A maker of industrial robots sells its arms and their spare parts through dealers. It needs a compact AC servo motor for a wrist axis, with a pinion, a holding brake and a resolver. A dealer swaps the motor on site, so it must arrive as one tested unit, ready to bolt on and plug in.

The motor lies under the arm's cover, in air of up to 40 °C. Its front end faces gear oil. The arm carries it, so every gram costs payload, and slow paths must stay smooth. The axis must hold its load when power fails. About 3,000 are needed a year.

The gear housing is finished. It offers a 33 H7 bore and four M5 threads on a 75 mm circle, with the screws driven from the motor's side. The wheel is 13 mm wide and centred 27.5 mm in front of the mounting face. It suits a right-hand pinion of 12 teeth, normal module 1.5, pressure angle 20° and helix 20°. The robot's cabinet supplies motor, brake and resolver, and reads a PTC thermistor. Its cables end in a six-way socket of 4.2 mm pitch and a DE-9 socket.

| Target | Value |
|---|---|
| Continuous duty | 2 N m at 3,000 rpm (630 W) |
| Peak torque | 6 N m, reversing |
| Top speed, light load | 4,500 rpm |
| Supplies | 3 × 262 V; brake 24 V; resolver 7 V, 4 kHz |
| Cogging | at most 0.03 N m |
| Holding torque without power | at least 3 N m |
| Room, leads apart | 75 × 75 mm, 225 mm behind the mounting face |
| Mass | at most 3.5 kg |
| Pull on the leads | 80 N |
| Making cost | at most €450 |

The designer's answer:

**What the gear does to the motor**

The pinion's pitch diameter is 1.5 × 12 / cos 20° = 19.2 mm. At 6 N m the teeth see 6 / 0.00958 = 626 N of tangential force, 243 N of radial force and 228 N of thrust. The resultant across the shaft is 672 N, so I size for 680 N. Tangential force and thrust reverse with the torque.

**Design decisions**

1. **A square body with hollow corners.** The heads of the M5 screws begin 37.5 − 4.25 = 33.2 mm from the axis. A round tube would have to hold its own M3 case screws at 31.6 mm, which takes about 35 mm of radius and hits those heads. A body 64 mm across flats carries the M3 screws beside its flats. A relief along each corner comes in to 30.9 mm, so the heads clear it by 2.3 mm. Behind its first 15 mm the rear shield fills the corners out to 37.1 mm, so the screws need a ball-ended key, tilted by about 1°.

2. **Torque from length.** The screws cap the diameter, so the stator is 56 mm outside and 90 mm long, round a 31 mm rotor. At peak the shear in the air gap is 6 / (2π × 0.0155² × 0.09) = 44 kPa. A 60 mm stack would save 30 mm, but it needs 1.5 times the current and loses about 1.6 times the heat in its copper. That would push the winding past its 150 °C thermistor. The longer stack still fits the 225 mm.

3. **Twelve slots and ten poles.** They cog 60 times a turn, where eight poles would cog 24 times and harder. I estimate 0.012 N m. Each tooth carries 42 turns of 0.53 mm wire, with four coils in series to a phase. The estimated hot constant of 0.86 N m/A asks for 2.3 A at rated torque and 7 A at peak; I allow 2.4 and 7.5 A. With cold magnets the constant is 0.94 N m/A, and the voltage between lines is about 171 V at 3,000 rpm, hence 257 V at 4,500. That fits under 262 V only at light load.

4. **A way out for the heat.** At rated load the copper loses 3 × 2.4² × 2.7 Ω × 1.43 = 67 W. The stack is shrunk into the housing with 0.08 mm, and the coils are cast in filled epoxy. On a gear housing that cools like a 250 mm plate, I estimate 114 °C at the case and 129 °C in the winding. Wire and resin are therefore class H, the end insulators PPS-GF40 and the rubber FKM. Aluminium outgrows the steel by 56 × 11e-6 × 94 = 0.06 mm, so a loose pairing loses its grip when hot. The resin and a 2 mm pin then hold the torque. The pin alone would see 6 / 0.028 = 214 N, or 68 MPa.

5. **An aluminium case.** Housing, flange and rear shield weigh about 0.67 kg. In steel they would weigh 1.3 kg more and break the mass limit.

6. **A pinion that goes in after the seal.** The 22 mm pinion can't pass a 13 mm seal, so it can't be one piece with the shaft. Bored for a 13 mm shaft, it would keep only 1.4 mm under its teeth. So it has its own 9 mm shank, pressed into the shaft's nose, with a knurled end and an M4 screw. At 5.5 kN the shoulder, between radii of 5 and 6 mm, stays shut up to 14 N m. Peak load brings at most 0.672 × 11 + 0.228 × 9.6 = 9.6 N m. The shaft is weakest where the pinion's hole ends, 13 mm outside and 8 inside. There it sees 21.7 N m / 185 mm³ = 117 MPa, notches left out. Whether 42CrMo4 bears that in fatigue, with the knurl and the sharp step at the front bearing, has to be worked out before release.

7. **Radial load in front, thrust at the rear.** The bearings stand 164.5 mm apart, and the pinion overhangs by 39 mm. The front one carries 672 × 203.5 / 164.5 = 831 N, so it is a 6202. The rear one sees 159 N, or about 170 N with the thrust's own lever, and has capacity left for thrust, so a 6001 locates the shaft: with the spring's 65 N, 0.56 × 170 + 1.5 × 293 = 535 N is about a tenth of its 5.1 kN rating. The 65 N wave spring can't hold 228 N, so a keeper clamps the outer ring and a lock nut the inner one. The front ring floats, because the case outgrows the shaft by about 0.17 mm when hot.

8. **A brake with two faces.** Six springs of 45 N press the armature on a splined disc, and the disc on a fixed plate. With friction of 0.4 at 18.6 mm, one face would hold 270 × 0.4 × 0.0186 = 2 N m, which is too little. Two hold 4 N m. A 24 V coil lifts the armature by 0.2 mm, and a broken wire applies the brake. Ground spacers set the gap.

9. **The resolver outside, on the shaft's tail.** The arm's cover protects it, so it needs no hood. Its recess is finished in one chucking with the rear bearing's bore. Three clamps let it turn to electrical zero.

10. **Oil and leads.** A 13 × 22 × 7 shaft seal sits in the pilot, and an O-ring surrounds the pilot. Seven leads run through a notch in the brake, the earth lead joins them behind it, and all eight leave through a rubber bush. A sunk retainer squeezes the bush and traps the spread end of the sleeve.

**Making, at 3,000 a year**

- Housing: 6063-T6 extrusion, which gives the corner reliefs for nothing; sawn, bored, tapped and painted.
- Flange and rear shield: A356 gravity die castings, turned where they locate. Milling both from solid would turn most of the metal into chips.
- Laminations: 540,000 of each kind a year, stamped from 0.5 mm sheet with bonding varnish and baked into packs.
- Shaft: turned, its seal track hardened, its seats ground in one holding.
- Pinion: 16MnCr5, hobbed and carburised, the shank ground true to the teeth.
- Brake plates, keeper and retainer: laser-cut steel. Armature and fixed plate are ground after plating.
- Friction disc: moulded lining, faced on both sides.
- End insulators: injection-moulded; a flat in the rim keeps the gate stub off the housing.
- Brake body, hub, spacers and balance rings: turned from bar; the hub's spline is hobbed and the spacers' ends are ground.
- Lead bush: moulded in FKM. Connection board: four-layer FR4. Brake springs: coiled from spring steel.
- Bought: bearings, seals, magnets, resolver, thermistor, plugs, hot-surface sign and screws.

**Assembly and service**

1. Line and wind the stator, then solder the connection board on. Drop the stator into the warmed housing from the rear and cast it in resin.
2. Press the balance rings and pack on the shaft. Bond and band the magnets, balance the rotor and fit the brake hub.
3. Slide the released brake onto the hub. Press the rear shield's bearing on, screw the brake to the shield and lock the nut.
4. Stand the shaft on its tail, which reaches 19 mm past the shield. Lower the housing over it, with the leads in the brake's notch.
5. Press on the front bearing, then fit wave spring, sealed flange and pinion. The tail takes the press force, so none passes through the balls.
6. Fit the lead gland, then the resolver. Set zero, fit the plugs, run the brake in and test.

For service, the gland opens only once the resolver is off, because the resolver's rim laps the retainer by 1 mm. A motor that has just stopped can burn the dealer's hands at up to 114 °C, so a 25 mm hot-surface sign sticks on the housing behind the label. The label states the cooling time, which the heat run must give before release.

**Check against the brief**

Four things needed before release are still lacking, besides the tests and costing below: the cabinet's routine for testing the brake, the brake's wear sum, the shaft's fatigue sum and the wheel's data.

- Gear housing and plugs: met. The pilot is 33 h6, with four 5.5 mm holes on the 75 mm circle and teeth from 20 to 35 mm in front of the face. The plugs are a six-way at 4.2 mm and a DE-9.
- Wheel: open. The pinion has the teeth asked for, but with a profile shift of 0.15, and the brief gives neither the wheel's shift nor the centre distance. The robot's maker has to state both, so that the backlash can be worked out.
- Gear oil: tightness to be tested, hot and at speed.
- Room: met, 65 × 65.7 mm and 204 mm behind the face.
- Mass: to be weighed; estimated at 2.8 to 3.1 kg.
- Continuous duty: to be tested in a heat run. A tenth of overload could hold the winding just under its trip for good, so the drive has to cap the lasting current at 2.4 A.
- Peak torque: to be tested; 7.5 × 0.86 = 6.4 N m expected.
- Top speed: to be tested; only about 5 V is left. If that is too little, each coil has to lose a turn.
- Supplies: to be tested with the cabinet. The brake's release at 21.6 V and 130 °C is the hard case.
- Cogging: to be tested.
- Holding torque: missed until the cabinet checks the brake. The calculated 4 N m has yet to be tested, and only 2 N m is left if the lining loses half its friction. The load could then fall when power fails, so before release the cabinet needs a routine that regularly puts 3 N m in all, from motor and load, on the closed brake and bars the axis from work if it slips. The robot's maker has to add it, and its interval has to be worked out.
- Lead pull: to be tested; over 100 N expected.
- Cost: not costed, which must be done before release. The extrusion, castings, stamped packs and stock bearings serve it, and so do teeth left unground after hardening.

Those unground teeth may run louder than ground ones, and less evenly; a run on the arm has to show whether slow paths stay smooth. The brake releases only until wear has opened its gap to about 0.33 mm, which leaves 0.13 mm of wear. How many emergency stops that allows has to be worked out before release, and the cabinet's routine has to check the release too.

design.py (build123d, millimetres) builds the pieces and their assembly, and ends with product, the parts list, where each made piece names the folder of its shop programs. Its other words: bodies: what moves as one, the first standing still; joins: how the copies of a body hold; joints: a tree, each at 0 in the pose drawn; after: joints that move first; flexible: thin and springy; stops: copies that meet at the end of a range; springs: their two ends; cables: drawn only; order: each copy with the way it comes from, and how far; show: about six seconds of the product at work; part_of: the larger machine; in_place: wound, tied or threaded where it sits; yearly: how many are made in a year; spec: the ratings, loads, sizes and flows of such a product; drives: what moves each axis; tolerances: datums, sizes and fits that matter, by piece. Part 1 of 2:

FILE: design.py
"""Slim AC servo motor of a robot's wrist axis, with helical pinion, holding brake and resolver.

Each piece is built about its own z axis, which points from the pinion to the resolver.
Names that end in _X are stations along the motor, measured from the flange's face.
Angles run round the shaft from the far side (0) over the top (90).
"""
from functools import cache
from math import acos, atan, atan2, cos, degrees, dist, hypot, pi, radians, sin, tan

from build123d import *


LEAD_IN = 0.5  # chamfer of seats, spigots and shaft steps
RING_EDGE = 0.4  # chamfer of turned rings
EDGE_BREAK = 0.3  # on the cut edges of the castings that a hand meets
CAST_STOCK, CAST_R = 1.3, 1.5  # on the machined faces of the gravity die castings; their inside corners
SLIP = 0.03  # play of spigots, H7/g6, off the inner piece
M3, M3_PITCH, M3_CLEAR, M3_SINK = 3, 0.5, 3.4, 6.8
M2_5, M2_5_PITCH, M2_5_CLEAR, M2_5_SINK = 2.5, 0.45, 2.9, 5.7
M4, M4_PITCH, M4_CLEAR = 4, 0.7, 4.3
TAP_RUNOUT = 2  # drilled past the thread

# Flange; its mounting face and pilot are masked and stay bare
FLANGE_W, FLANGE_T, FLANGE_R, FLANGE_DRAFT, FLANGE_EDGE = 65, 9, 4, 2, 0.5
AXIS_HEIGHT = FLANGE_W / 2
BOLT_CIRCLE, BOLT_HOLE = 75, 5.5  # four M5 screws into the robot's gear housing
PILOT_D, PILOT_H = 33, 8  # centres the pinion in the gear housing
PILOT_TURNED = PILOT_D - 0.01  # h6
PILOT_CORD, PILOT_GROOVE_D, PILOT_GROOVE_DEPTH = 2.5, 39.8, 1.9  # O-ring 32.5 x 2.5
SEAL_D, SEAL_W, SEAL_FLOOR_X = 22, 7, -0.8  # rotary shaft seal 13 x 22 x 7
SHAFT_HOLE, RING_RELIEF_D, RING_RELIEF_X = 16, 27, 3
FRONT_HUB_D = 42
CASE_SCREW_PITCH, CASE_HEAD_D, CASE_HEAD_DEPTH = (31, 55), 6, 3.5
SPIGOT_H, FRONT_SPIGOT_D, REAR_SPIGOT_D = 3, 55, 57.5

# Housing
BODY_W, RELIEF_AT, RELIEF_R, EDGE_R = 64, 19.5, 8, 1.5  # corner reliefs clear the M5 screws and their key
SEAM_X = 163
BODY_L = SEAM_X - FLANGE_T
REAR_SCREW_PITCH, CASE_THREAD = (32, 56), 10
CASE_CORD, CASE_GROOVE_W, CASE_GROOVE_DEPTH = 1, 1.3, 0.8
LABEL_SIZE, LABEL_T, LABEL_R, LABEL_X = (51, 18), 0.1, 1.5, 102
HOT_SIGN_W, HOT_SIGN_X = 25, 145  # side of the triangle; between the label and the rear shield

# Rear shield, from its joint face
SHIELD_PARTING, SHIELD_L = 15, 22
SHIELD_GROWTH, SHIELD_END_W, SHIELD_END_FLAT, SHIELD_EDGE_R = (0.2, 0.5), 62.4, 38.4, 3
PAD_W, PAD_H, LUG_W, LUG_L = 17, 0.7, 6, 4.5
REAR_X = SEAM_X + SHIELD_L
BRAKE_SEAT, KEEPER_SEAT, POCKET_FLOOR = 5.5, 9, 12
POCKET_D, REAR_HUB_D, NUT_HOLE, CORE_DRAFT = 50.6, 35, 26, 3
BOSS_D = 7
LEAD_ANGLE, LEAD_R, LEAD_HOLE, LEAD_HOLE_FROM = 195, 26, 8.4, 2
MOUNT_ANGLE, KEEPER_ANGLE, EARTH_ANGLE = LEAD_ANGLE - 30, LEAD_ANGLE + 60, LEAD_ANGLE + 35
KEEPER_R, CLAMP_R, EARTH_R = 18.5, 25, 22.5
EARTH_SEAT, EARTH_FACE_D = 10.5, 7.4  # spot face, masked and bare
MOUNT_THREAD, KEEPER_THREAD, CLAMP_THREAD, EARTH_THREAD = 10, 6, 6, 6.5

# Lead gland: a sunk retainer pinches the sleeve's spread end and squeezes a rubber bush onto each wire; it holds over 100 N, and opens for service
BUSH_SEAT, BUSH_L, BUSH_GRIP, BUSH_SQUEEZE = 10.4, 5.7, 0.2, 0.8  # grip on the wires and in the seat, squeeze along them
BUSH_NOSE_D, BUSH_NOSE_L = LEAD_HOLE - 0.2, 2  # lines the hole
RETAINER_T, RETAINER_D, RETAINER_EYE, RETAINER_EAR, RETAINER_PLAY, FLARE_T = 2, 11, 8.1, 6.4, 0.1, 0.5
RETAINER_R, RETAINER_ANGLES, RETAINER_THREAD = 25, (LEAD_ANGLE - 19, LEAD_ANGLE + 19), 4.7
RETAINER_SINK = 0.3  # under the rear face, so that the resolver, whose rim laps the retainer, seats on the shield alone
RETAINER_SEAT = SHIELD_L - RETAINER_SINK - RETAINER_T
BUSH_FLOOR = RETAINER_SEAT - FLARE_T - BUSH_L

# Bearings, with FKM seals and grease for 150 C: bore, outside, width, outside of the inner ring
FRONT_BEARING, FRONT_BEARING_X = (15, 35, 11, 21.4), 6  # 6202-2RS, floating
REAR_BEARING, REAR_BEARING_X = (12, 28, 8, 17.1), SEAM_X + KEEPER_SEAT  # 6001-2RS, locating
COLLAR_X = FRONT_BEARING_X + FRONT_BEARING[2]
WASHER_X = REAR_BEARING_X + REAR_BEARING[2]
WAVE_ROOM, WAVE_STRIP = 1.5, 0.4  # about 65 N of preload
WAVE_SQUEEZE = 0.2  # drawn so far into the ring; it is pressed 1.2 from its free height
KEEPER_T, KEEPER_D, KEEPER_BORE, KEEPER_EAR = 3, 33, 24, 9.4
KEEPER_NIP = 0.15  # the outer ring stands so proud of its seat, so that the keeper's screws (0.25 N m) clamp it
WASHER_T, LOCK_NUT_H = 1, 4  # MB1 and KM1

# Stator: 12 slots; its sheets carry bonding varnish, and are stacked to length in the die and baked into a pack, like the rotor's
SHEET, SHEETS, STACK_X = 0.5, 180, 27
STACK_L = SHEET * SHEETS
STACK_END_X = STACK_X + STACK_L
STATOR_D, STATOR_BORE, SHRINK_FIT = 56, 32, 0.08
SLOTS, TOOTH_W, SLOT_FLOOR, SLOT_R = 12, 3.6, 25, 0.5  # across and along a tooth
SLOT_MOUTH, TIP_BACK = 2.2, 17  # across and along a slot
HALF_PITCH = 180 / SLOTS
TEETH = [2 * HALF_PITCH * k for k in range(SLOTS)]
PIN_D, PIN_L, PIN_FIT, PIN_ANGLE, PIN_X = 2, 5, 0.02, 270, STACK_END_X - 8  # ISO 2338; clocks the stack and takes its torque when the housing is hot
PIN_NOTCH_W, PIN_NOTCH_FLOOR = PIN_D + 0.2, BODY_W / 2 - PIN_L - 0.2
PEG_R, PEG_D, PEG_HOLE, PEG_L = 26.6, 1, 1.2, 1.5

# Winding: liner and wedge keep 2.5 of creepage between wire and iron, and the whole is cast in resin
LINER_T, LINER_PROUD, LINER_PLAY = 0.25, 2.5, 0.2
WEDGE_W, WEDGE_T = 4.7, 1
LEDGE_H = LINER_PROUD + LINER_PLAY
CAP_D, CAP_WALL_H, CAP_LIP_T, CAP_LIP_H, CAP_DRAFT = 54.6, 6.5, 2, 7, 0.6
GATE_ANGLE, GATE_FLAT = HALF_PITCH, CAP_D / 2 - 0.4  # on this flat, a gate stub of 0.5 clears the housing's bore
POST_W, POST_T, POST_H = 1.6, 1.2, 9  # the board rests on them
TURNS, WIRE_D, COIL_FROM, COIL_TO = 42, 0.53, 18.3, SLOT_FLOOR - LINER_T  # the window has room for 50 turns
NEEDLE_GAP = 2  # lane for a winding needle of 1.7
TERMINAL_AT, TERMINAL_D, TERMINAL_L, TERMINAL_DEPTH, WRAP_H = (26.1, 2.2), 1, 8, 3, 1.2  # the winder wraps each coil end round its pin
BOARD_D, BOARD_BORE, BOARD_T = 55.4, 35, 1.6
BOARD_X = STACK_END_X + POST_H
TERMINAL_FIT = 0.01  # the pin's knurl bites into the insulator, which a tighter hole would split
TERMINAL_HOLE, PHASE_HOLE = TERMINAL_D + 0.3, 1.1
PHASE_PADS = {"U": (23.2, 4.3), "V": (22.9, 0), "W": (23.2, -4.3)}  # out and across, in line with the brake's notch
SENSOR_ANGLES = [LEAD_ANGLE + 2 * HALF_PITCH * k for k in (-1, 1, 3)]  # between the two coils of W, of U and of V
SENSOR_R, SENSOR_W, SENSOR_L, SENSOR_TOP, SENSOR_LINK = 20.1, 3, 18, 8.6, 1.2
SENSOR_LEAD_R, SENSOR_LEAD_PITCH, SENSOR_NOTCH = 26.8, 1.5, 4
SENSOR_LEAD_TOP = CAP_WALL_H + SENSOR_LINK  # the leads lie on the insulator's rim, clear of the clipped end of phase V above them
RESIN_FROM_X, RESIN_TO_X = 17.5, 130

# Rotor: 10 poles, which on 12 slots cog 60 times a turn, by less than 1 % of the rated torque
POLES, MAGNET_ROWS, AIR_GAP, BAND_T = 10, 3, 0.5, 0.25
ROTOR_D = STATOR_BORE - 2 * AIR_GAP
MAGNET_T, MAGNET_W, MAGNET_PLAY, NIB_H = 3, 7, 0.5, 0.6  # each magnet is so much shorter than its share of the pack
MAGNET_SEAT, MAGNET_PITCH = ROTOR_D / 2 - BAND_T - MAGNET_T, STACK_L / MAGNET_ROWS
CORE_SEAT_D, CORE_FIT, KEYWAY_W, KEYWAY_FLOOR = 18, 0.04, 3, 7.8  # the press takes the reversing torque without play, and the tabs back it up
TAB_W, TAB_AT = KEYWAY_W - 0.1, KEYWAY_FLOOR + 0.2
RING_D, RING_T, RING_FIT = 30, 4, 0.04

# Pinion, from its tip; a centre screw draws its shoulder onto the shaft's nose with 5.5 kN, so that the joint stays shut under peak torque
PINION_X, PINION_D, PINION_FACE, PINION_EDGE, PINION_NECK_D, PINION_NECK_R = -35, 22, 15, 0.7, 12.4, 0.8
PINION_TEETH = dict(module=1.5, teeth=12, helix=20, shift=0.15, backlash=0.06)  # right-handed; hobbed to size, with no honing after the quench
NOSE_X, PINION_HEAD_D, PINION_HEAD_DEPTH, SHOULDER_EDGE = -16.5, 7.5, 5, 0.2
SHANK_D, SHANK_L, SHANK_FIT, KNURL_D, KNURL_L = 9, 12, 0.02, 8, 5
UNDERCUT_D, UNDERCUT_R, UNDERCUT_L = SHANK_D - 0.4, 0.8, 1.6
NOSE_DRILLED, NOSE_TAPPED = SHANK_L + KNURL_L + 1, 28.5

# Brake, from the rear shield forward
BRAKE_D, BRAKE_PLAY, BRAKE_BORE, BRAKE_L, BRAKE_CIRCLE_R = 54, 0.12, 17, 26, 23.5
COIL_GROOVE, COIL_GROOVE_DEPTH, BRAKE_COIL_L, POTTING_T = (28.5, 40), 22, 20.5, 1.2
NOTCH_W, NOTCH_FLOOR, NOTCH_R, WIRE_SLOT_W, WIRE_SLOT_DEPTH = 11, 21.8, 2.6, 6, 4.5  # way of the leads
NOTCH_RELIEF = 0.7  # the armature's notch is so much larger, and stays off the leads
COIL_WRAP = 0.25  # tape and resin between coil and body
BRAKE_GAP, ARMATURE_T, DISC_T, PLATE_T = 0.2, 4.8, 2.6, 2.8  # the spacers are ground to suit armature and disc, within 0.02
ARMATURE_BORE, PLATE_BORE, DISC_D, HEAD_NOTCH = 19, 33, 41, 6.6  # the disc rubs only outside the plate's bore
DISC_COLLAR_D, DISC_COLLAR_H, DISC_RELIEF, DISC_RECESS, DISC_LEAD_IN = 32, 3.5, 0.4, 1.3, 1  # the collar centres the free disc in the plate
SPACER_D, SPACER_BORE, SPACER_PLAY, SPACER_THREAD, SPACER_ANGLE = 5, 2.7, 0.5, 7.5, LEAD_ANGLE - 75
SPACER_L, SPACER_EDGE = BRAKE_GAP + ARMATURE_T + DISC_T, 0.3
SPRING_D, SPRING_WIRE, SPRING_COILS, SPRING_FREE = 5, 1, 13, 22.9  # six of 45 N
SPRING_POCKET, SPRING_DEPTH = 5.3, 19
SPRING_ANGLES = [SPACER_ANGLE + 120 * k + side * 19 for k in range(3) for side in (-1, 1)]
POLE_X = SEAM_X + BRAKE_SEAT - BRAKE_L
ARMATURE_X = POLE_X - BRAKE_GAP - ARMATURE_T
DISC_X = ARMATURE_X - DISC_T
PLATE_X = DISC_X - PLATE_T
HUB_X, HUB_L, HUB_BORE, HUB_D = 125, 12, 15, 26  # it spans the disc's spline over float and wear
SPLINE, DISC_PLAY = dict(module=1, teeth=24, backlash=0.05), 0.2
KEY_W, KEY_H, KEY_L, KEY_FLOOR, KEY_ROOF = 5, 3, 10, 5.6, 8.7  # DIN 6885-3, 5 x 3
SNAP_X, SNAP_T, SNAP_GROOVE_D, SNAP_D = HUB_X + HUB_L, 1.2, 14.4, 17.9  # snap ring SW 15

# Resolver
RESOLVER_D, RESOLVER_L = 43, 18
RESOLVER_PILOT, RESOLVER_PILOT_H, RESOLVER_RIM, RESOLVER_BORE = 37, 2.5, 2, 20.6
TAIL_D, TAIL_X, TAIL_FLAT, RESOLVER_ROTOR_L, CLAMP_T = 9.52, 186, 4.3, 13, 3.2
TAIL_NUT_X, SHAFT_END_X = TAIL_X + RESOLVER_ROTOR_L, 204

# Shaft: diameter, from, to
SEAL_TRACK_D, COLLAR_D = 13, 20
SHAFT_STEPS = [
    (SEAL_TRACK_D, NOSE_X, FRONT_BEARING_X - 1),
    (FRONT_BEARING[0] + 0.004, FRONT_BEARING_X - 1, COLLAR_X),  # k5
    (COLLAR_D, COLLAR_X, STACK_X - RING_T),
    (CORE_SEAT_D, STACK_X - RING_T, STACK_END_X + RING_T + 1),
    (CORE_SEAT_D - 0.4, STACK_END_X + RING_T + 1, HUB_X),
    (HUB_BORE - 0.02, HUB_X, REAR_BEARING_X),
    (REAR_BEARING[0] + 0.004, REAR_BEARING_X, WASHER_X - 0.5),  # k5
    (REAR_BEARING[0], WASHER_X - 0.5, TAIL_X),  # M12 x 1; it runs out under the tab washer, which its crests centre
    (TAIL_D - 0.02, TAIL_X, TAIL_NUT_X - 1),
    (8, TAIL_NUT_X - 1, SHAFT_END_X),  # M8 x 0.75
]
RELIEF_W, TAIL_CENTRE = 1.5, 2.5
SHAFT_RELIEFS = [  # diameter, from; at the ground shoulders and thread ends
    (14.4, COLLAR_X - RELIEF_W), (17.4, STACK_X - RING_T), (11.4, REAR_BEARING_X),
    (8.9, TAIL_X), (6.9, TAIL_NUT_X - 1),
]
KEYWAYS = [  # floor, width, from, to: for the laminations' tabs, the hub's key and the tab washer
    (KEYWAY_FLOOR, KEYWAY_W, STACK_X - KEYWAY_W / 2, HUB_X + KEYWAY_W),
    (KEY_FLOOR, KEY_W, HUB_X + (HUB_L - KEY_L) / 2, HUB_X + (HUB_L + KEY_L) / 2),
    (TAIL_FLAT, KEYWAY_W, WASHER_X - 2, TAIL_X + KEYWAY_W),
]

SLEEVE_D, SLEEVE_BORE, POWER_WIRE, THIN_WIRE, RESOLVER_WIRE, BUNDLE_R = 8, 7, 1.6, 1.3, 0.8, 2.6
ROUND_THE_CORE = [("brake +", THIN_WIRE), ("U", POWER_WIRE), ("earth", POWER_WIRE), ("brake -", THIN_WIRE), ("W", POWER_WIRE), ("PTC 1", THIN_WIRE), ("PTC 2", THIN_WIRE)]
BUNDLE = {  # each wire's radius and angle in bush and sleeve, and its diameter
    "V": (0, 0, POWER_WIRE), **{name: (BUNDLE_R, 90 + 360 * k / len(ROUND_THE_CORE), d) for k, (name, d) in enumerate(ROUND_THE_CORE)}}
SLEEVE_WAY = [(200, -25.4, 27), (216, -23.8, 27), (240, -16, 25.5), (266, -1.5, 22)]
PLUG_SIZE, PLUG_PITCH, PLUG_ROLL, PLUG_HEADING, PLUG_AT = (14, 9.6, 22), 4.2, 20, 86, (269.5, 19)
DSUB_AT, DSUB_HEADING, DSUB_TILT, DSUB_REAR = (253.5, 16.5, 15), 55, 24, 5.5
DSUB_PINS = [((k - 2) * 2.77, 1.42) for k in range(5)] + [((k - 1.5) * 2.77, -1.42) for k in range(4)]  # DE-9
EARTH_LUG_T, EARTH_LUG_L, EARTH_LUG_TURN, EARTH_WASHER_T = 0.6, 7.5, -112, 0.4
EARTH_LUG_NECK, EARTH_LUG_RISE, EARTH_BEND_R, EARTH_BEND_ANGLE = 3.2, 25, 5, LEAD_ANGLE - 60  # the barrel is angled up, so that its wire bows into the bush

THIRDS = (0, 120, 240)
ON_FLOOR = (Align.CENTER, Align.CENTER, Align.MIN)


def polar(radius, angle):
    return radius * cos(radians(angle)), radius * sin(radians(angle))


def turned(point, angle):
    return polar(hypot(*point), degrees(atan2(point[1], point[0])) + angle)


def rounded_outline(corners):
    """A face through (x, y) or (x, y, corner radius) points."""
    with BuildSketch() as outline:
        add(Face(Wire.make_polygon([c[:2] for c in corners])))
        for x, y, radius in (c for c in corners if len(c) == 3):
            fillet(outline.vertices().sort_by_distance((x, y, 0))[0], radius)
    return outline.sketch


def half_section(corners):
    """The same in the XZ plane, through (radius, z) points, to revolve."""
    return Plane.XZ * rounded_outline(corners)


def ring_section(bore, outside, length, edge):
    """Half section of a ring with all four edges broken."""
    a, b = bore / 2, outside / 2
    return half_section([(a + edge, 0), (b - edge, 0), (b, edge), (b, length - edge), (b - edge, length), (a + edge, length), (a, length - edge), (a, edge)])


@cache
def tapped_hole(size, pitch, depth):
    """The room of a blind tapped hole, from z = 0 upward."""
    core, drilled = (size - pitch) / 2, depth + TAP_RUNOUT
    with BuildPart() as hole:
        revolve(half_section([(0, 0), (size / 2, 0), (size / 2, depth), (core, depth), (core, drilled), (0, drilled + core * tan(radians(20)))]), Axis.Z)
    return hole.part


def gear_outline(module, teeth, tip_d, root_d, helix=0, shift=0, backlash=0, root_r=0.3):
    """Involute teeth of 20 degrees, square to the axis, with a tooth on +x."""
    pitch_r = module * teeth / cos(radians(helix)) / 2
    pressure = atan(tan(radians(20)) / cos(radians(helix)))
    base_r = pitch_r * cos(pressure)
    half = (pi / 2 + 2 * shift * tan(radians(20))) / teeth - backlash / (2 * pitch_r) + tan(pressure) - pressure

    def flank(r):
        roll = acos(min(base_r / r, 1))
        return degrees(half - tan(roll) + roll)

    foot, tip = root_d / 2 + root_r, tip_d / 2
    radii = [foot + (tip - foot) * k / 6 for k in range(7)]
    side = [(root_d / 2, flank(foot) + degrees(root_r / foot))] + [(r, flank(r)) for r in radii]
    edges = []
    for at in (360 * k / teeth for k in range(teeth)):
        rise = [polar(r, at - a) for r, a in side]
        fall = [polar(r, at + a) for r, a in reversed(side)]
        edges += [
            Edge.make_spline([Vector(p) for p in rise]),
            Edge.make_three_point_arc(rise[-1], polar(tip, at), fall[0]),
            Edge.make_spline([Vector(p) for p in fall]),
            Edge.make_three_point_arc(fall[-1], polar(root_d / 2, at + 180 / teeth), turned(rise[0], 360 / teeth)),
        ]
    return Face(Wire(edges))


# ---------------------------------------------------------------- case

def body_corners(growth=0):
    """Outline of the body: a square with a round relief along each corner."""
    side, at = BODY_W / 2 + growth, RELIEF_AT + growth
    corner = [(side, at, EDGE_R + growth), (at, at, RELIEF_R - growth), (at, side, EDGE_R + growth)]
    return [(*turned(c[:2], 90 * k), c[2]) for k in range(4) for c in corner]


def octagon(width, flat):
    corner = [(width / 2, flat / 2), (flat / 2, width / 2)]
    return rounded_outline([(*turned(c, 90 * k), SHIELD_EDGE_R) for k in range(4) for c in corner])


@cache
def flange_casting():
    """The flange as it leaves the die, which parts at the mounting face. It thickens toward the pilot, on which the riser stands."""
    s, slope = CAST_STOCK, tan(radians(CORE_DRAFT))
    seat, floor, top = FRONT_BEARING[1] / 2 - s, FRONT_BEARING_X - WAVE_ROOM + s, FLANGE_T + SPIGOT_H
    pilot, spigot, hub, relief = PILOT_D / 2 + s, FRONT_SPIGOT_D / 2 + s, FRONT_HUB_D / 2, RING_RELIEF_D / 2 - s
    with BuildPart() as casting:
        with BuildSketch(Plane.XY.offset(-s)):
            RectangleRounded(FLANGE_W, FLANGE_W, FLANGE_R)
        extrude(amount=FLANGE_T + 2 * s, taper=FLANGE_DRAFT)
        # Pilot, spigot and bearing hub
        revolve(half_section([
            (0, -PILOT_H - s), (pilot - 0.2, -PILOT_H - s), (pilot + 0.2, -s, CAST_R), (spigot + 2, -s), (spigot + 2, FLANGE_T + s),
            (spigot, FLANGE_T + s, CAST_R / 2), (spigot - 0.2, top), (hub, top, CAST_R), (hub - slope * (COLLAR_X - top), COLLAR_X), (0, COLLAR_X)]), Axis.Z)
        # Cored bore for the bearing
        revolve(half_section([
            (0, RING_RELIEF_X + s), (relief - 0.1, RING_RELIEF_X + s, CAST_R / 2), (relief, floor),
            (seat - 0.3, floor, CAST_R), (seat + 0.3, COLLAR_X), (0, COLLAR_X)]), Axis.Z, mode=Mode.SUBTRACT)
    return casting.part


def flange_cuts():
    """The turned profiles of the flange as (radius, z), each from its mouth inward."""
    c, pilot, spigot, seat, corner = LEAD_IN, PILOT_TURNED / 2, (FRONT_SPIGOT_D - SLIP) / 2, FRONT_BEARING[1] / 2, 0.7 * FLANGE_W
    seal, hole, relief, floor, top = SEAL_D / 2, SHAFT_HOLE / 2, RING_RELIEF_D / 2, FRONT_BEARING_X - WAVE_ROOM, FLANGE_T + SPIGOT_H
    return {
        "pilot": [(pilot - c, -PILOT_H), (pilot, c - PILOT_H), (pilot, 0), (corner, 0)],
        "seal": [(seal + c, -PILOT_H), (seal, c - PILOT_H), (seal, SEAL_FLOOR_X), (hole, SEAL_FLOOR_X), (hole, RING_RELIEF_X + 1)],
        "spigot": [(spigot - c, top), (spigot, top - c), (spigot, FLANGE_T), (corner, FLANGE_T)],
        "bearing": [(seat + c, COLLAR_X), (seat, COLLAR_X - c), (seat, floor), (relief, floor), (relief, RING_RELIEF_X), (hole - 0.5, RING_RELIEF_X)]}


def turned_away(profile, radius):
    """What a cut takes off: the half section between its profile and that radius."""
    return half_section([*profile, (radius, profile[-1][1]), (radius, profile[0][1])])


def make_flange():
    with BuildPart() as flange:
        add(flange_casting())
        split(bisect_by=Plane.XY.offset(-PILOT_H))
        for name, profile in flange_cuts().items():
            revolve(turned_away(profile, FLANGE_W if name in ("pilot", "spigot") else 0), Axis.Z, mode=Mode.SUBTRACT)
        # Rims of the mounting face and the joint face
        for z, edge in ((0, FLANGE_EDGE), (FLANGE_T, EDGE_BREAK)):
            face = flange.faces().filter_by(Plane.XY).filter_by_position(Axis.Z, z - 0.1, z + 0.1).sort_by(SortBy.AREA)[-1]
            chamfer(face.outer_wire().edges(), edge)
        # O-ring groove round the pilot
        with BuildSketch():
            Circle(PILOT_GROOVE_D / 2)
            Circle(PILOT_TURNED / 2, mode=Mode.SUBTRACT)
        extrude(amount=PILOT_GROOVE_DEPTH, mode=Mode.SUBTRACT)
        with Locations(Plane.XY.reverse()):
            with PolarLocations(BOLT_CIRCLE / 2, 4, 45):
                Hole(BOLT_HOLE / 2)
            with GridLocations(*CASE_SCREW_PITCH, 2, 2):
                CounterBoreHole(M3_CLEAR / 2, CASE_HEAD_D / 2, CASE_HEAD_DEPTH)
        # Mouths of the bolt holes and counterbores
        circles = flange.edges().filter_by(GeomType.CIRCLE).filter_by(lambda e: round(2 * e.radius, 2) in (BOLT_HOLE, CASE_HEAD_D))
        chamfer(circles.group_by(Axis.Z)[0] + circles.group_by(Axis.Z)[-1], EDGE_BREAK)
    return flange.part


def housing_bore():
    """(radius, z) through the housing from its front end."""
    front, rear, seat, c = FRONT_SPIGOT_D / 2, REAR_SPIGOT_D / 2, (STATOR_D - SHRINK_FIT) / 2, 0.3
    shoulder, seat_end = STACK_X - FLANGE_T, STACK_END_X - FLANGE_T
    groove = CASE_GROOVE_DEPTH
    return [
        (front + CASE_GROOVE_W, 0), (front + CASE_GROOVE_W, groove), (front + c, groove), (front, groove + c), (front, shoulder),
        (seat, shoulder), (seat, seat_end), (rear, seat_end + 2),
        (rear, BODY_L - groove - c), (rear + c, BODY_L - groove), (rear + CASE_GROOVE_W, BODY_L - groove), (rear + CASE_GROOVE_W, BODY_L)]


def make_housing():
    with BuildPart() as housing:
        extrude(rounded_outline(body_corners()), BODY_L, dir=(0, 0, 1))
        revolve(half_section([(0, 0), *housing_bore(), (0, BODY_L)]), Axis.Z, mode=Mode.SUBTRACT)
        for end, pitch in ((Plane.XY, CASE_SCREW_PITCH), (Plane.XY.offset(BODY_L).reverse(), REAR_SCREW_PITCH)):
            with Locations(end), GridLocations(*pitch, 2, 2):
                add(tapped_hole(M3, M3_PITCH, CASE_THREAD), mode=Mode.SUBTRACT)
        with Locations(Plane((0, 0, PIN_X - FLANGE_T), z_dir=(*polar(1, PIN_ANGLE), 0))):
            Cylinder((PIN_D - PIN_FIT) / 2, BODY_W, align=ON_FLOOR, mode=Mode.SUBTRACT)
    return housing.part


def shield_rib(inner, outer, top):
    """A drafted rib for a screw, along +x between two radii, standing on the floor of the shield's pocket."""
    with BuildPart() as rib:
        with BuildSketch(Plane.XY.offset(top)):
            with Locations(((inner + outer) / 2, 0)):
                SlotCenterToCenter(outer - inner, BOSS_D)
        extrude(amount=POCKET_FLOOR + 1 - top, taper=-CORE_DRAFT)
    return rib.part


@cache
def shield_casting():
    """The rear shield as it leaves the die, which parts where the corner reliefs end. The risers stand on its rear face."""
    s, slope = CAST_STOCK, tan(radians(CORE_DRAFT))
    top, end = BODY_W / 2 + SHIELD_GROWTH[1], SHIELD_L + s
    wall, hub, spigot = POCKET_D / 2, REAR_HUB_D / 2, REAR_SPIGOT_D / 2 + s
    seat, shoulder = REAR_BEARING[1] / 2 - s, KEEPER_SEAT + REAR_BEARING[2] - s
    with BuildPart() as pocket:
        revolve(half_section([
            (0, -SPIGOT_H), (wall + 0.75, -SPIGOT_H), (wall, POCKET_FLOOR, CAST_R), (hub + slope * (POCKET_FLOOR - KEEPER_SEAT), POCKET_FLOOR, CAST_R),
            (hub, KEEPER_SEAT - s), (0, KEEPER_SEAT - s)]), Axis.Z)
        for count, angle, inner, outer, height in (
                (3, MOUNT_ANGLE, BRAKE_CIRCLE_R, wall + 2, BRAKE_SEAT - s), (3, KEEPER_ANGLE, hub - 1, KEEPER_R, KEEPER_SEAT - 0.6),
                (1, EARTH_ANGLE, EARTH_R, wall + 2, EARTH_SEAT - 1)):
            with PolarLocations(0, count, angle):
                add(shield_rib(inner, outer, height), mode=Mode.SUBTRACT)
    with BuildPart() as casting:
        loft([Pos(0, 0, z) * rounded_outline(body_corners(g)) for z, g in zip((-s, SHIELD_PARTING), SHIELD_GROWTH)])
        loft([Pos(0, 0, SHIELD_PARTING) * octagon(2 * top, 2 * (RELIEF_AT + SHIELD_GROWTH[1])), Pos(0, 0, end) * octagon(SHIELD_END_W, SHIELD_END_FLAT)])
        # Pad along the top, and the lug behind it
        for rows in ([(-s, PAD_W - 2, top), (SHIELD_PARTING, PAD_W, top + PAD_H), (end, PAD_W - 2, SHIELD_END_W / 2 - 0.1)],
                     [(SHIELD_PARTING, LUG_W, top + PAD_H), (SHIELD_PARTING + LUG_L, LUG_W - 0.5, top + PAD_H - 0.2)]):
            for z, width, height in rows:
                with BuildSketch(Plane.XY.offset(z)):
                    Polygon((-width / 2 - 2, height - 3), (width / 2 + 2, height - 3), (width / 2, height), (-width / 2, height), align=None)
            loft(ruled=True)
        with Locations((0, 0, -SPIGOT_H)):
            Cone(spigot - 0.2, spigot, SPIGOT_H, align=ON_FLOOR)
        add(pocket.part, mode=Mode.SUBTRACT)
        # Cored bore for the bearing
        revolve(half_section([(0, KEEPER_SEAT - s), (seat + 0.2, KEEPER_SEAT - s), (seat - 0.2, shoulder, CAST_R), (0, shoulder)]), Axis.Z, mode=Mode.SUBTRACT)
    return casting.part


def shield_cuts():
    """The turned profiles of the rear shield as (radius, z), each from its mouth inward."""
    c, spigot, cup, seat, hub = LEAD_IN, (REAR_SPIGOT_D - SLIP) / 2, BRAKE_D / 2, REAR_BEARING[1] / 2, REAR_HUB_D / 2 + 0.3
    shoulder, recess, pilot, hole = KEEPER_SEAT + REAR_BEARING[2], SHIELD_L - RESOLVER_PILOT_H, RESOLVER_PILOT / 2, NUT_HOLE / 2
    mouth = KEEPER_SEAT + KEEPER_NIP
    return {
        "spigot": [(spigot - c, -SPIGOT_H), (spigot, c - SPIGOT_H), (spigot, 0), (0.62 * BODY_W, 0)],
        "seats": [(cup + c, -SPIGOT_H), (cup, c - SPIGOT_H), (cup, BRAKE_SEAT), (hub, BRAKE_SEAT), (hub, mouth), (seat + c, mouth),
                  (seat, mouth + c), (seat, shoulder), (hole, shoulder), (hole, recess + 0.5)],
        "recess": [(pilot + c, SHIELD_L), (pilot, SHIELD_L - c), (pilot, recess), (hole - 1, recess)]}


def shield_rims():
    """Outlines of the drafted casting where it is faced: at the joint and at the rear."""
    least, most = SHIELD_GROWTH
    growth = least + (most - least) * CAST_STOCK / (SHIELD_PARTING + CAST_STOCK)
    share = CAST_STOCK / (SHIELD_L + CAST_STOCK - SHIELD_PARTING)
    sizes = [end + share * (2 * (half + most) - end) for end, half in ((SHIELD_END_W, BODY_W / 2), (SHIELD_END_FLAT, RELIEF_AT))]
    return rounded_outline(body_corners(growth)), octagon(*sizes)


def broken_edge(rim, reach=1):
    """What a chamfer takes off round that outline, from z = 0 upward."""
    with BuildPart() as waste:
        Box(2 * BODY_W, 2 * BODY_W, reach, align=ON_FLOOR)
        for z in (0, reach):
            with BuildSketch(Plane.XY.offset(z)):
                add(rim)
                offset(amount=z - EDGE_BREAK)
        loft(ruled=True, mode=Mode.SUBTRACT)
    return waste.part


def retainer_outline(play=0):
    """Straight flanks round the eye and both ears, as the retainer lies on the shield."""
    lobes = [(polar(RETAINER_R, a), RETAINER_EAR / 2 + play) for a in RETAINER_ANGLES]
    eye, eye_r = polar(LEAD_R, LEAD_ANGLE), RETAINER_D / 2 + play
    with BuildSketch() as outline:
        with Locations(eye):
            Circle(eye_r)
        for ear, ear_r in lobes:
            toward, spread = degrees(atan2(ear[1] - eye[1], ear[0] - eye[0])), degrees(acos((eye_r - ear_r) / dist(eye, ear)))
            with Locations(ear):
                Circle(ear_r)
            add(rounded_outline([tuple(Vector(centre) + Vector(polar(r, toward + side * spread)))[:2]
                                 for centre, r, side in ((eye, eye_r, -1), (ear, ear_r, -1), (ear, ear_r, 1), (eye, eye_r, 1))]))
    return outline.sketch


def make_rear_shield():
    with BuildPart() as shield:
        add(shield_casting())
        split(bisect_by=Plane.XY.offset(SHIELD_L), keep=Keep.BOTTOM)
        for name, profile in shield_cuts().items():
            revolve(turned_away(profile, FLANGE_W if name == "spigot" else 0), Axis.Z, mode=Mode.SUBTRACT)
        for face, rim in zip((Plane.XY, Plane.XY.offset(SHIELD_L).reverse()), shield_rims()):
            waste = broken_edge(rim)
            with Locations(face):
                add(waste, mode=Mode.SUBTRACT)
        with GridLocations(*REAR_SCREW_PITCH, 2, 2):
            Hole(M3_CLEAR / 2)
        # Spot faces under the keeper's ears and the earth lug
        for diameter, z, radius, count, angle in ((KEEPER_EAR, KEEPER_SEAT + KEEPER_NIP, KEEPER_R, 3, KEEPER_ANGLE), (EARTH_FACE_D, EARTH_SEAT, EARTH_R, 1, EARTH_ANGLE)):
            with Locations((0, 0, BRAKE_SEAT)), PolarLocations(radius, count, angle):
                Cylinder(diameter / 2, z - BRAKE_SEAT, align=ON_FLOOR, mode=Mode.SUBTRACT)
        for z, radius, count, angle, depth in ((BRAKE_SEAT, BRAKE_CIRCLE_R, 3, MOUNT_ANGLE, MOUNT_THREAD), (KEEPER_SEAT, KEEPER_R, 3, KEEPER_ANGLE, KEEPER_THREAD),
                                               (EARTH_SEAT, EARTH_R, 1, EARTH_ANGLE, EARTH_THREAD)):
            with Locations((0, 0, z)), PolarLocations(radius, count, angle):
                add(tapped_hole(M3, M3_PITCH, depth), mode=Mode.SUBTRACT)
        with Locations((0, 0, SHIELD_L)), PolarLocations(CLAMP_R, 3, KEEPER_ANGLE):
            add(tapped_hole(M3, M3_PITCH, CLAMP_THREAD), rotation=(180, 0, 0), mode=Mode.SUBTRACT)
        # Way of the leads, with the seats of their bush and its retainer
        for diameter, start in ((LEAD_HOLE, LEAD_HOLE_FROM), (BUSH_SEAT, BUSH_FLOOR)):
            with Locations((*polar(LEAD_R, LEAD_ANGLE), start)):
                Cylinder(diameter / 2, SHIELD_L, align=ON_FLOOR, mode=Mode.SUBTRACT)
        extrude(Pos(0, 0, RETAINER_SEAT) * retainer_outline(RETAINER_PLAY), RETAINER_T + RETAINER_SINK, mode=Mode.SUBTRACT)
        with Locations(*((*polar(RETAINER_R, a), RETAINER_SEAT) for a in RETAINER_ANGLES)):
            add(tapped_hole(M2_5, M2_5_PITCH, RETAINER_THREAD), rotation=(180, 0, 0), mode=Mode.SUBTRACT)
    return shield.part


def make_bearing_keeper():
    with BuildPart() as keeper:
        with BuildSketch() as outline:
            Circle(KEEPER_D / 2)
            with PolarLocations(KEEPER_R, 3):
                Circle(KEEPER_EAR / 2)
            fillet([v for v in outline.vertices() if abs(hypot(v.X, v.Y) - KEEPER_D / 2) < 0.01 and abs(v.Y) > 1], 2)
            Circle(KEEPER_BORE / 2, mode=Mode.SUBTRACT)
        extrude(amount=KEEPER_T)
        with Locations((0, 0, KEEPER_T)), PolarLocations(KEEPER_R, 3):
            CounterSinkHole(M3_CLEAR / 2, M3_SINK / 2, counter_sink_angle=90)
    return keeper.part


def make_lead_bush():
    """As moulded, with a tight hole for each wire."""
    with BuildPart() as bush:
        Cylinder((BUSH_SEAT + BUSH_GRIP) / 2, BUSH_L + BUSH_SQUEEZE, align=ON_FLOOR)
        chamfer(bush.edges().group_by(Axis.Z)[0], RING_EDGE)
        with BuildSketch():
            Circle(BUSH_NOSE_D / 2)
        extrude(amount=-BUSH_NOSE_L)
        for radius, angle, diameter in BUNDLE.values():
            with Locations(polar(radius, angle)):
                Hole((diameter - BUSH_GRIP) / 2)
    return bush.part


def make_lead_retainer():
    with BuildPart() as retainer:
        extrude(retainer_outline(), RETAINER_T)
        with Locations(polar(LEAD_R, LEAD_ANGLE)):
            Hole(RETAINER_EYE / 2)
        with Locations(*(polar(RETAINER_R, a) for a in RETAINER_ANGLES)):
            Hole(M2_5_CLEAR / 2)
    return retainer.part


def make_label():
    with BuildPart() as label:
        with BuildSketch():
            RectangleRounded(*LABEL_SIZE, LABEL_R)
        extrude(amount=LABEL_T)
    return label.part


def make_hot_sign():
    with BuildPart() as sign:
        extrude(rounded_outline([(*polar(HOT_SIGN_W / 2 / cos(radians(30)), a), LABEL_R) for a in (90, 210, 330)]), LABEL_T, dir=(0, 0, 1))
    return sign.part


# ---------------------------------------------------------------- stator

def slot_wall(inset=0):
    """One slot about +x, from one edge of its mouth round to the other."""
    tip, flank, floor, bend, lean = TIP_BACK + inset, TOOTH_W / 2 + inset, SLOT_FLOOR - inset, SLOT_R - inset, radians(HALF_PITCH)
    side = [(tip, -SLOT_MOUTH / 2), (tip, flank / cos(lean) - tip * tan(lean), bend), (*turned((floor, flank), -HALF_PITCH), bend)]
    return side + [(floor / cos(lean), 0, bend)] + [(c[0], -c[1], *c[2:]) for c in reversed(side)]


def slot_corners():
    """The same with its mouth, from inside the bore."""
    return [(STATOR_BORE / 2 - 1, -SLOT_MOUTH / 2), *slot_wall(), (STATOR_BORE / 2 - 1, SLOT_MOUTH / 2)]


def toothed_ring(outside, bore):
    with BuildSketch() as ring:
        Circle(outside / 2)
        Circle(bore / 2, mode=Mode.SUBTRACT)
        with PolarLocations(0, SLOTS, HALF_PITCH):
            add(rounded_outline(slot_corners()), mode=Mode.SUBTRACT)
    return ring.sketch


def pin_notch_corners(angle=PIN_ANGLE):
    half, out = PIN_NOTCH_W / 2, STATOR_D / 2 + 0.4
    return [(*turned(c, angle), 0.3) for c in ((PIN_NOTCH_FLOOR, -half), (out, -half), (out, half), (PIN_NOTCH_FLOOR, half))]


def make_stator_lamination():
    with BuildPart() as lamination:
        extrude(toothed_ring(STATOR_D, STATOR_BORE), SHEET)
        with PolarLocations(PEG_R, 3):
            Hole(PEG_HOLE / 2)
        extrude(rounded_outline(pin_notch_corners()), SHEET, both=True, mode=Mode.SUBTRACT)
    return lamination.part


def terminal_places():
    return [turned((TERMINAL_AT[0], side * TERMINAL_AT[1]), a) for a in TEETH for side in (-1, 1)]


@cache
def make_end_insulator():
    lip, slope, crown = COIL_FROM - CAP_LIP_T, tan(radians(CAP_DRAFT)), TOOTH_W / 2 + LINER_T
    with BuildPart() as tooth:
        # Lip that keeps the turns off the wedges
        with BuildSketch(Plane.XY.offset(LEDGE_H)) as waist:
            with Locations((lip + CAP_LIP_T / 2, 0)):
                Rectangle(CAP_LIP_T, TOOTH_W)
        extrude(amount=CAP_LIP_H - LEDGE_H, taper=CAP_DRAFT)
        extrude(waist.sketch_local, LEDGE_H)
        # Ridge between the liners; its round crown reaches over their ends and holds them in
        with BuildSketch(Plane.YZ.offset(COIL_FROM - 0.1)):
            with Locations((0, LEDGE_H)):
                Circle(crown)
            Rectangle(2 * crown, LEDGE_H, align=(Align.CENTER, Align.MIN), mode=Mode.SUBTRACT)
            Rectangle(TOOTH_W, LEDGE_H, align=(Align.CENTER, Align.MIN))
        extrude(amount=SLOT_FLOOR + 0.5 - COIL_FROM)
        with Locations((TERMINAL_AT[0], 0, CAP_WALL_H)):
            Box(POST_T, POST_W, POST_H - CAP_WALL_H, align=ON_FLOOR)
    with BuildPart() as insulator:
        revolve(half_section([(0, 0), (CAP_D / 2, 0), (CAP_D / 2, LEDGE_H), (CAP_D / 2 - slope * (CAP_WALL_H - LEDGE_H), CAP_WALL_H), (0, CAP_WALL_H)]), Axis.Z)
        with BuildSketch(Plane.XY.offset(LEDGE_H)) as windows:
            RegularPolygon(SLOT_FLOOR, SLOTS, major_radius=False, rotation=HALF_PITCH)
            add(rounded_outline(pin_notch_corners(-PIN_ANGLE)))  # lets the front insulator pass the stator's pin
            with PolarLocations(GATE_FLAT, 1, GATE_ANGLE):  # flat for the gate, clear of the terminals' holes
                Rectangle(2, CAP_D / 2, align=(Align.MIN, Align.CENTER))
        extrude(amount=CAP_WALL_H - LEDGE_H, taper=-CAP_DRAFT, mode=Mode.SUBTRACT)
        extrude(windows.sketch_local, LEDGE_H, mode=Mode.SUBTRACT)
        with PolarLocations(0, SLOTS):
            add(tooth.part)
        # Pegs into the stack, and holes for the terminal pins
        with Locations((0, 0, -PEG_L)), PolarLocations(PEG_R, 3):
            Cone(PEG_D / 2 - 0.1, PEG_D / 2, PEG_L, align=ON_FLOOR)
        with BuildSketch(Plane.XY.offset(CAP_WALL_H)):
            with Locations(*terminal_places()):
                Circle((TERMINAL_D - TERMINAL_FIT) / 2)
        extrude(amount=-TERMINAL_DEPTH, mode=Mode.SUBTRACT)
    return insulator.part


@cache
def make_terminal_pin():
    r = TERMINAL_D / 2
    with BuildPart() as pin:  # pointed, to find the board's hole
        revolve(half_section([(0, 0), (r, 0), (r, TERMINAL_L - TERMINAL_D / 2), (r / 3, TERMINAL_L), (0, TERMINAL_L)]), Axis.Z)
    return pin.part


@cache
def make_slot_liner():
    """Lines the slot's floor, its sides and the backs of the tooth tips."""
    with BuildPart() as liner:
        extrude(rounded_outline(slot_wall() + slot_wall(LINER_T)[::-1]), STACK_L / 2 + LINER_PROUD, both=True)
    return liner.part


@cache
def make_slot_wedge():
    """Lies on both lips of the liner and shuts the slot."""
    with BuildPart() as wedge:
        with BuildSketch():
            with Locations((TIP_BACK + LINER_T + WEDGE_T / 2, 0)):
                Rectangle(WEDGE_T, WEDGE_W)
        extrude(amount=STACK_L / 2 + LINER_PROUD, both=True)
    return wedge.part


@cache
def make_coil():
    """The turns round the tooth on +x, with each end wrapped round its terminal pin."""
    straight, wrap = STACK_L + 2 * LEDGE_H, STACK_L / 2 + CAP_WALL_H
    with BuildPart() as coil:
        for along in (COIL_FROM, COIL_TO):
            with BuildSketch(Plane.YZ.offset(along)):
                SlotCenterToCenter(straight, 2 * along * tan(radians(HALF_PITCH)) - NEEDLE_GAP / cos(radians(HALF_PITCH)), rotation=90)
        loft(ruled=True)
        with BuildSketch(Plane.YZ):
            SlotCenterToCenter(straight, TOOTH_W + 2 * LINER_T, rotation=90)
        extrude(amount=STATOR_D, mode=Mode.SUBTRACT)
        for across in (-TERMINAL_AT[1], TERMINAL_AT[1]):
            with BuildSketch(Plane.YZ.offset(COIL_TO - WIRE_D)):
                with Locations((across, wrap + WRAP_H / 2)):
                    Circle(WIRE_D / 2)
            extrude(amount=TERMINAL_AT[0] - COIL_TO)
            with Locations((TERMINAL_AT[0], across, wrap)):
                Cylinder(TERMINAL_D / 2 + WIRE_D, WRAP_H, align=ON_FLOOR)
                Cylinder(TERMINAL_D / 2, WRAP_H, align=ON_FLOOR, mode=Mode.SUBTRACT)
    return coil.part


@cache
def make_thermistor():
    """Three sleeved beads in series, with the sleeved wires that link them and lead out under the board."""
    first, last = SENSOR_ANGLES[0], SENSOR_ANGLES[-1]
    with BuildPart() as sensor:
        with BuildSketch():
            with PolarLocations(SENSOR_R, 3, first, last - first, endpoint=True):
                Rectangle(SENSOR_W, NEEDLE_GAP)
        extrude(amount=-SENSOR_L)
        with BuildSketch():
            SlotArc(CenterArc((0, 0), SENSOR_R, first, last - first, mode=Mode.PRIVATE), SENSOR_LINK)
        with BuildSketch(Plane.XY.offset(SENSOR_LEAD_TOP - SENSOR_TOP)):
            with PolarLocations(SENSOR_R, 1, LEAD_ANGLE):
                Rectangle(SENSOR_LEAD_R + THIN_WIRE - SENSOR_R, SENSOR_LEAD_PITCH + THIN_WIRE + 0.2, align=(Align.MIN, Align.CENTER))
        extrude(amount=-SENSOR_LINK)
    return sensor.part


@cache
def make_connection_board():
    with BuildPart() as board:
        with BuildSketch():
            Circle(BOARD_D / 2)
            Circle(BOARD_BORE / 2, mode=Mode.SUBTRACT)
            with PolarLocations(BOARD_D / 2, 1, LEAD_ANGLE):  # notch for the thermistor's leads
                Circle(SENSOR_NOTCH / 2, mode=Mode.SUBTRACT)
            with Locations(*terminal_places()):
                Circle(TERMINAL_HOLE / 2, mode=Mode.SUBTRACT)
            with Locations(*(turned(pad, LEAD_ANGLE) for pad in PHASE_PADS.values())):
                Circle(PHASE_HOLE / 2, mode=Mode.SUBTRACT)
        extrude(amount=BOARD_T)
    return board.part


def make_stator_potting():
    """Resin, cast under vacuum between the housing and a mandrel in the bore. It soaks the coils, fills the slots, and buries pins, board and the roots of the leads."""
    bore, front, seat, rear, middle = STATOR_BORE / 2, FRONT_SPIGOT_D / 2, (STATOR_D - SHRINK_FIT) / 2, REAR_SPIGOT_D / 2, STACK_X + STACK_L / 2
    with BuildPart() as resin:
        revolve(half_section([(bore, RESIN_FROM_X), (front, RESIN_FROM_X), (front, STACK_END_X), (seat, STACK_END_X), (rear, STACK_END_X + 2), (rear, RESIN_TO_X), (bore, RESIN_TO_X)]), Axis.Z)
        extrude(Pos(0, 0, STACK_X) * toothed_ring(STATOR_D, STATOR_BORE - 1), STACK_L, mode=Mode.SUBTRACT)
        for part, angle in ((make_slot_liner(), HALF_PITCH), (make_slot_wedge(), HALF_PITCH), (make_coil(), 0)):
            with Locations((0, 0, middle)), PolarLocations(0, SLOTS, angle):
                add(part, mode=Mode.SUBTRACT)
        with Locations(*((*place, STACK_END_X + CAP_WALL_H - TERMINAL_DEPTH) for place in terminal_places())):
            add(make_terminal_pin(), mode=Mode.SUBTRACT)
        for part, place in ((make_end_insulator(), Location((0, 0, STACK_X), (180, 0, 0))), (make_end_insulator(), Pos(0, 0, STACK_END_X)),
                            (make_thermistor(), Pos(0, 0, STACK_END_X + SENSOR_TOP)), (make_connection_board(), Pos(0, 0, BOARD_X))):
            with Locations(place):
                add(part, mode=Mode.SUBTRACT)
        leads = [(pad, POWER_WIRE, BOARD_X) for pad in PHASE_PADS.values()] + [((SENSOR_LEAD_R, side * SENSOR_LEAD_PITCH / 2), THIN_WIRE, STACK_END_X + SENSOR_LEAD_TOP) for side in (-1, 1)]
        for place, diameter, start in leads:
            with Locations((*turned(place, LEAD_ANGLE), start)):
                Cylinder(diameter / 2, RESIN_TO_X - start, align=ON_FLOOR, mode=Mode.SUBTRACT)
    return resin.part


# ---------------------------------------------------------------- rotor

def shaft_outline(steps=SHAFT_STEPS):
    """(radius, z) along the shaft from nose to tail; each step is chamfered on its larger diameter."""
    points, sizes = [], [0] + [s[0] for s in steps] + [0]
    for (d, start, end), before, after in zip(steps, sizes, sizes[2:]):
        r, lead, trail = d / 2, min(LEAD_IN, (d - before) / 2), min(LEAD_IN, (d - after) / 2)
        points += [(r - lead, start), (r, start + lead)] if lead > 0.1 else [(r, start)]
        points += [(r, end - trail), (r - trail, end)] if trail > 0.1 else [(r, end)]
    return [p for p, q in zip(points, points[1:] + [(0, 0)]) if hypot(p[0] - q[0], p[1] - q[1]) > 1e-6]


def centre_hole(z, way, diameter):
    """(radius, z) of a 60 degree centre, from the face inward."""
    return [(diameter / 2, z), (0, z + way * diameter / 2 / tan(radians(30)))]

def make_shaft():
    nose = [(0, NOSE_X + NOSE_DRILLED + KNURL_D / 2 * tan(radians(20))), (KNURL_D / 2, NOSE_X + NOSE_DRILLED), (KNURL_D / 2, NOSE_X + SHANK_L + 0.5),
            (SHANK_D / 2, NOSE_X + SHANK_L), (SHANK_D / 2, NOSE_X + LEAD_IN), (SHANK_D / 2 + LEAD_IN, NOSE_X)]
    with BuildPart() as shaft:
        revolve(half_section(nose + shaft_outline() + centre_hole(SHAFT_END_X, -1, TAIL_CENTRE)), Axis.Z)
        with Locations((0, 0, NOSE_X)):
            add(tapped_hole(M4, M4_PITCH, NOSE_TAPPED), mode=Mode.SUBTRACT)
        for diameter, start, width in [(*relief, RELIEF_W) for relief in SHAFT_RELIEFS] + [(SNAP_GROOVE_D, SNAP_X, SNAP_T + 0.1)]:
            with BuildSketch(Plane.XY.offset(start)):
                Circle(COLLAR_D)
                Circle(diameter / 2, mode=Mode.SUBTRACT)
            extrude(amount=width, mode=Mode.SUBTRACT)
        for floor, width, start, end in KEYWAYS:
            with BuildSketch(Plane.YZ.offset(floor)):
                with Locations((0, (start + end) / 2)):
                    SlotOverall(end - start, width, rotation=90)
            extrude(amount=COLLAR_D, mode=Mode.SUBTRACT)
        with Locations((TAIL_FLAT, 0, TAIL_X + RELIEF_W / 2)):  # flat for the resolver
            Box(TAIL_D, TAIL_D, RESOLVER_ROTOR_L, align=(Align.MIN, Align.CENTER, Align.MIN), mode=Mode.SUBTRACT)
    return shaft.part


def pinion_outline():
    """(radius, z) of the turned blank, from the tip to the end of the shank."""
    tip, neck, shank, knurl, e = PINION_D / 2, PINION_NECK_D / 2, (SHANK_D + SHANK_FIT) / 2, KNURL_D / 2, PINION_EDGE
    seat = NOSE_X - PINION_X
    step, end = seat + SHANK_L - 0.5, seat + SHANK_L + KNURL_L
    return [(tip - e, 0), (tip, e), (tip, PINION_FACE - e), (tip - e, PINION_FACE), (neck, PINION_FACE, PINION_NECK_R), (neck, seat - SHOULDER_EDGE), (neck - SHOULDER_EDGE, seat),
            (UNDERCUT_D / 2, seat, UNDERCUT_R), (UNDERCUT_D / 2, seat + UNDERCUT_R + 0.1), (shank, seat + UNDERCUT_L),
            (shank, step - LEAD_IN), (knurl, step), (knurl, end - LEAD_IN), (knurl - LEAD_IN, end)]


def make_pinion():
    module, count, helix, shift = (PINION_TEETH[k] for k in ("module", "teeth", "helix", "shift"))
    pitch_d, outline = module * count / cos(radians(helix)), pinion_outline()
    teeth = gear_outline(tip_d=PINION_D + 0.4, root_d=pitch_d - 2 * module * (1.25 - shift), root_r=0.42, **PINION_TEETH)
    twist = degrees(2 * PINION_FACE * tan(radians(helix)) / pitch_d)
    with BuildPart() as pinion:
        add(Solid.extrude_linear_with_rotation(teeth, (0, 0, 0), (0, 0, PINION_FACE), twist))
        Cylinder(PINION_NECK_D / 2 + 1, outline[-1][1], align=ON_FLOOR)
        revolve(half_section([(0, 0), *outline, (0, outline[-1][1])]), Axis.Z, mode=Mode.INTERSECT)
        with Locations(Plane.XY.reverse()):
            CounterBoreHole(M4_CLEAR / 2, PINION_HEAD_D / 2, PINION_HEAD_DEPTH)
    return pinion.part


def rotor_corners():
    """A flat for each row of magnets, with a nib between each two."""
    half = MAGNET_W / 2 + 0.05
    pole = [(MAGNET_SEAT + NIB_H, -half, 0.25), (MAGNET_SEAT, -half, 0.25), (MAGNET_SEAT, half, 0.25), (MAGNET_SEAT + NIB_H, half, 0.25)]
    return [(*turned(c[:2], 360 * k / POLES), c[2]) for k in range(POLES) for c in pole]


def make_rotor_lamination():
    with BuildPart() as lamination:
        with BuildSketch():
            add(rounded_outline(rotor_corners()))
            Circle((CORE_SEAT_D - CORE_FIT) / 2, mode=Mode.SUBTRACT)
            with Locations((TAB_AT, 0)):
                Rectangle(2, TAB_W, align=(Align.MIN, Align.CENTER))
        extrude(amount=SHEET)
    return lamination.part


def make_magnet():
    with BuildPart() as magnet:
        with BuildSketch() as loaf:
            with Locations((MAGNET_SEAT, 0)):
                Rectangle(ROTOR_D, MAGNET_W, align=(Align.MIN, Align.CENTER))
            Circle(ROTOR_D / 2 - BAND_T, mode=Mode.INTERSECT)
            chamfer(loaf.vertices().group_by(Axis.X)[0], 0.25)
        extrude(amount=MAGNET_PITCH - MAGNET_PLAY)
    return magnet.part


def tube(bore, outside, length):
    with BuildPart() as part:
        with BuildSketch():
            Circle(outside / 2)
            Circle(bore / 2, mode=Mode.SUBTRACT)
        extrude(amount=length)
    return part.part


def make_magnet_band():
    return tube(ROTOR_D - 2 * BAND_T, ROTOR_D, STACK_L)


def make_balance_ring():
    with BuildPart() as ring:
        revolve(ring_section(CORE_SEAT_D - RING_FIT, RING_D, RING_T, RING_EDGE), Axis.Z)
    return ring.part


# ---------------------------------------------------------------- brake

def lead_notch(relief=0):
    with BuildSketch() as notch:
        with PolarLocations(NOTCH_FLOOR + NOTCH_W / 2, 1, LEAD_ANGLE):
            RectangleRounded(NOTCH_W + 2 * relief, NOTCH_W + 2 * relief, NOTCH_R)
    return notch.sketch


def brake_plate_outline(bore, slots, relief=0):
    """A plate with the leads' notch and, for each (width, angle), three slots open to the rim."""
    with BuildSketch() as plate:
        Circle(BRAKE_D / 2 - 0.2)
        add(lead_notch(relief), mode=Mode.SUBTRACT)
        for width, angle in slots:
            with PolarLocations(BRAKE_CIRCLE_R + 3, 3, angle):
                SlotCenterToCenter(6, width, mode=Mode.SUBTRACT)
        fillet([v for v in plate.vertices() if hypot(v.X, v.Y) > BRAKE_D / 2 - 0.21 and abs(v.Y) > 0.01], 0.6)
        Circle(bore / 2, mode=Mode.SUBTRACT)
    return plate.sketch


def make_brake_body():
    with BuildPart() as body:
        revolve(ring_section(BRAKE_BORE, BRAKE_D - BRAKE_PLAY, BRAKE_L, RING_EDGE), Axis.Z)
        with BuildSketch():
            Circle(COIL_GROOVE[1] / 2)
            Circle(COIL_GROOVE[0] / 2, mode=Mode.SUBTRACT)
        extrude(amount=COIL_GROOVE_DEPTH, mode=Mode.SUBTRACT)
        extrude(lead_notch(), BRAKE_L, mode=Mode.SUBTRACT)
        with BuildSketch():
            with PolarLocations((COIL_GROOVE[1] / 2 + NOTCH_FLOOR) / 2, 1, LEAD_ANGLE):
                Rectangle(5, WIRE_SLOT_W)
        extrude(amount=WIRE_SLOT_DEPTH, mode=Mode.SUBTRACT)
        with BuildSketch():
            with Locations(*(polar(BRAKE_CIRCLE_R, a) for a in SPRING_ANGLES)):
                Circle(SPRING_POCKET / 2)
        extrude(amount=SPRING_DEPTH, mode=Mode.SUBTRACT)
        with PolarLocations(BRAKE_CIRCLE_R, 3, MOUNT_ANGLE):
            Hole(M3_CLEAR / 2)
        with PolarLocations(BRAKE_CIRCLE_R, 3, SPACER_ANGLE):
            add(tapped_hole(M2_5, M2_5_PITCH, SPACER_THREAD), mode=Mode.SUBTRACT)
    return body.part


def make_armature():
    with BuildPart() as armature:
        extrude(brake_plate_outline(ARMATURE_BORE, [(HEAD_NOTCH, MOUNT_ANGLE), (SPACER_D + SPACER_PLAY, SPACER_ANGLE)], NOTCH_RELIEF), ARMATURE_T)
    return armature.part


def make_fixed_plate():
    with BuildPart() as plate:
        extrude(brake_plate_outline(PLATE_BORE, [(HEAD_NOTCH, MOUNT_ANGLE)]), PLATE_T)
        with PolarLocations(BRAKE_CIRCLE_R, 3, SPACER_ANGLE), Locations(Plane.XY.reverse()):
            CounterSinkHole(M2_5_CLEAR / 2, M2_5_SINK / 2, counter_sink_angle=90)
    return plate.part


def make_brake_spacer():
    with BuildPart() as spacer:
        add(tube(SPACER_BORE, SPACER_D, SPACER_L))
        chamfer(spacer.edges().group_by(Axis.Z)[0].sort_by(SortBy.LENGTH)[-1], SPACER_EDGE)
    return spacer.part


def make_brake_spring():
    return tube(SPRING_D - 2 * SPRING_WIRE, SPRING_D, SPRING_DEPTH + BRAKE_GAP)
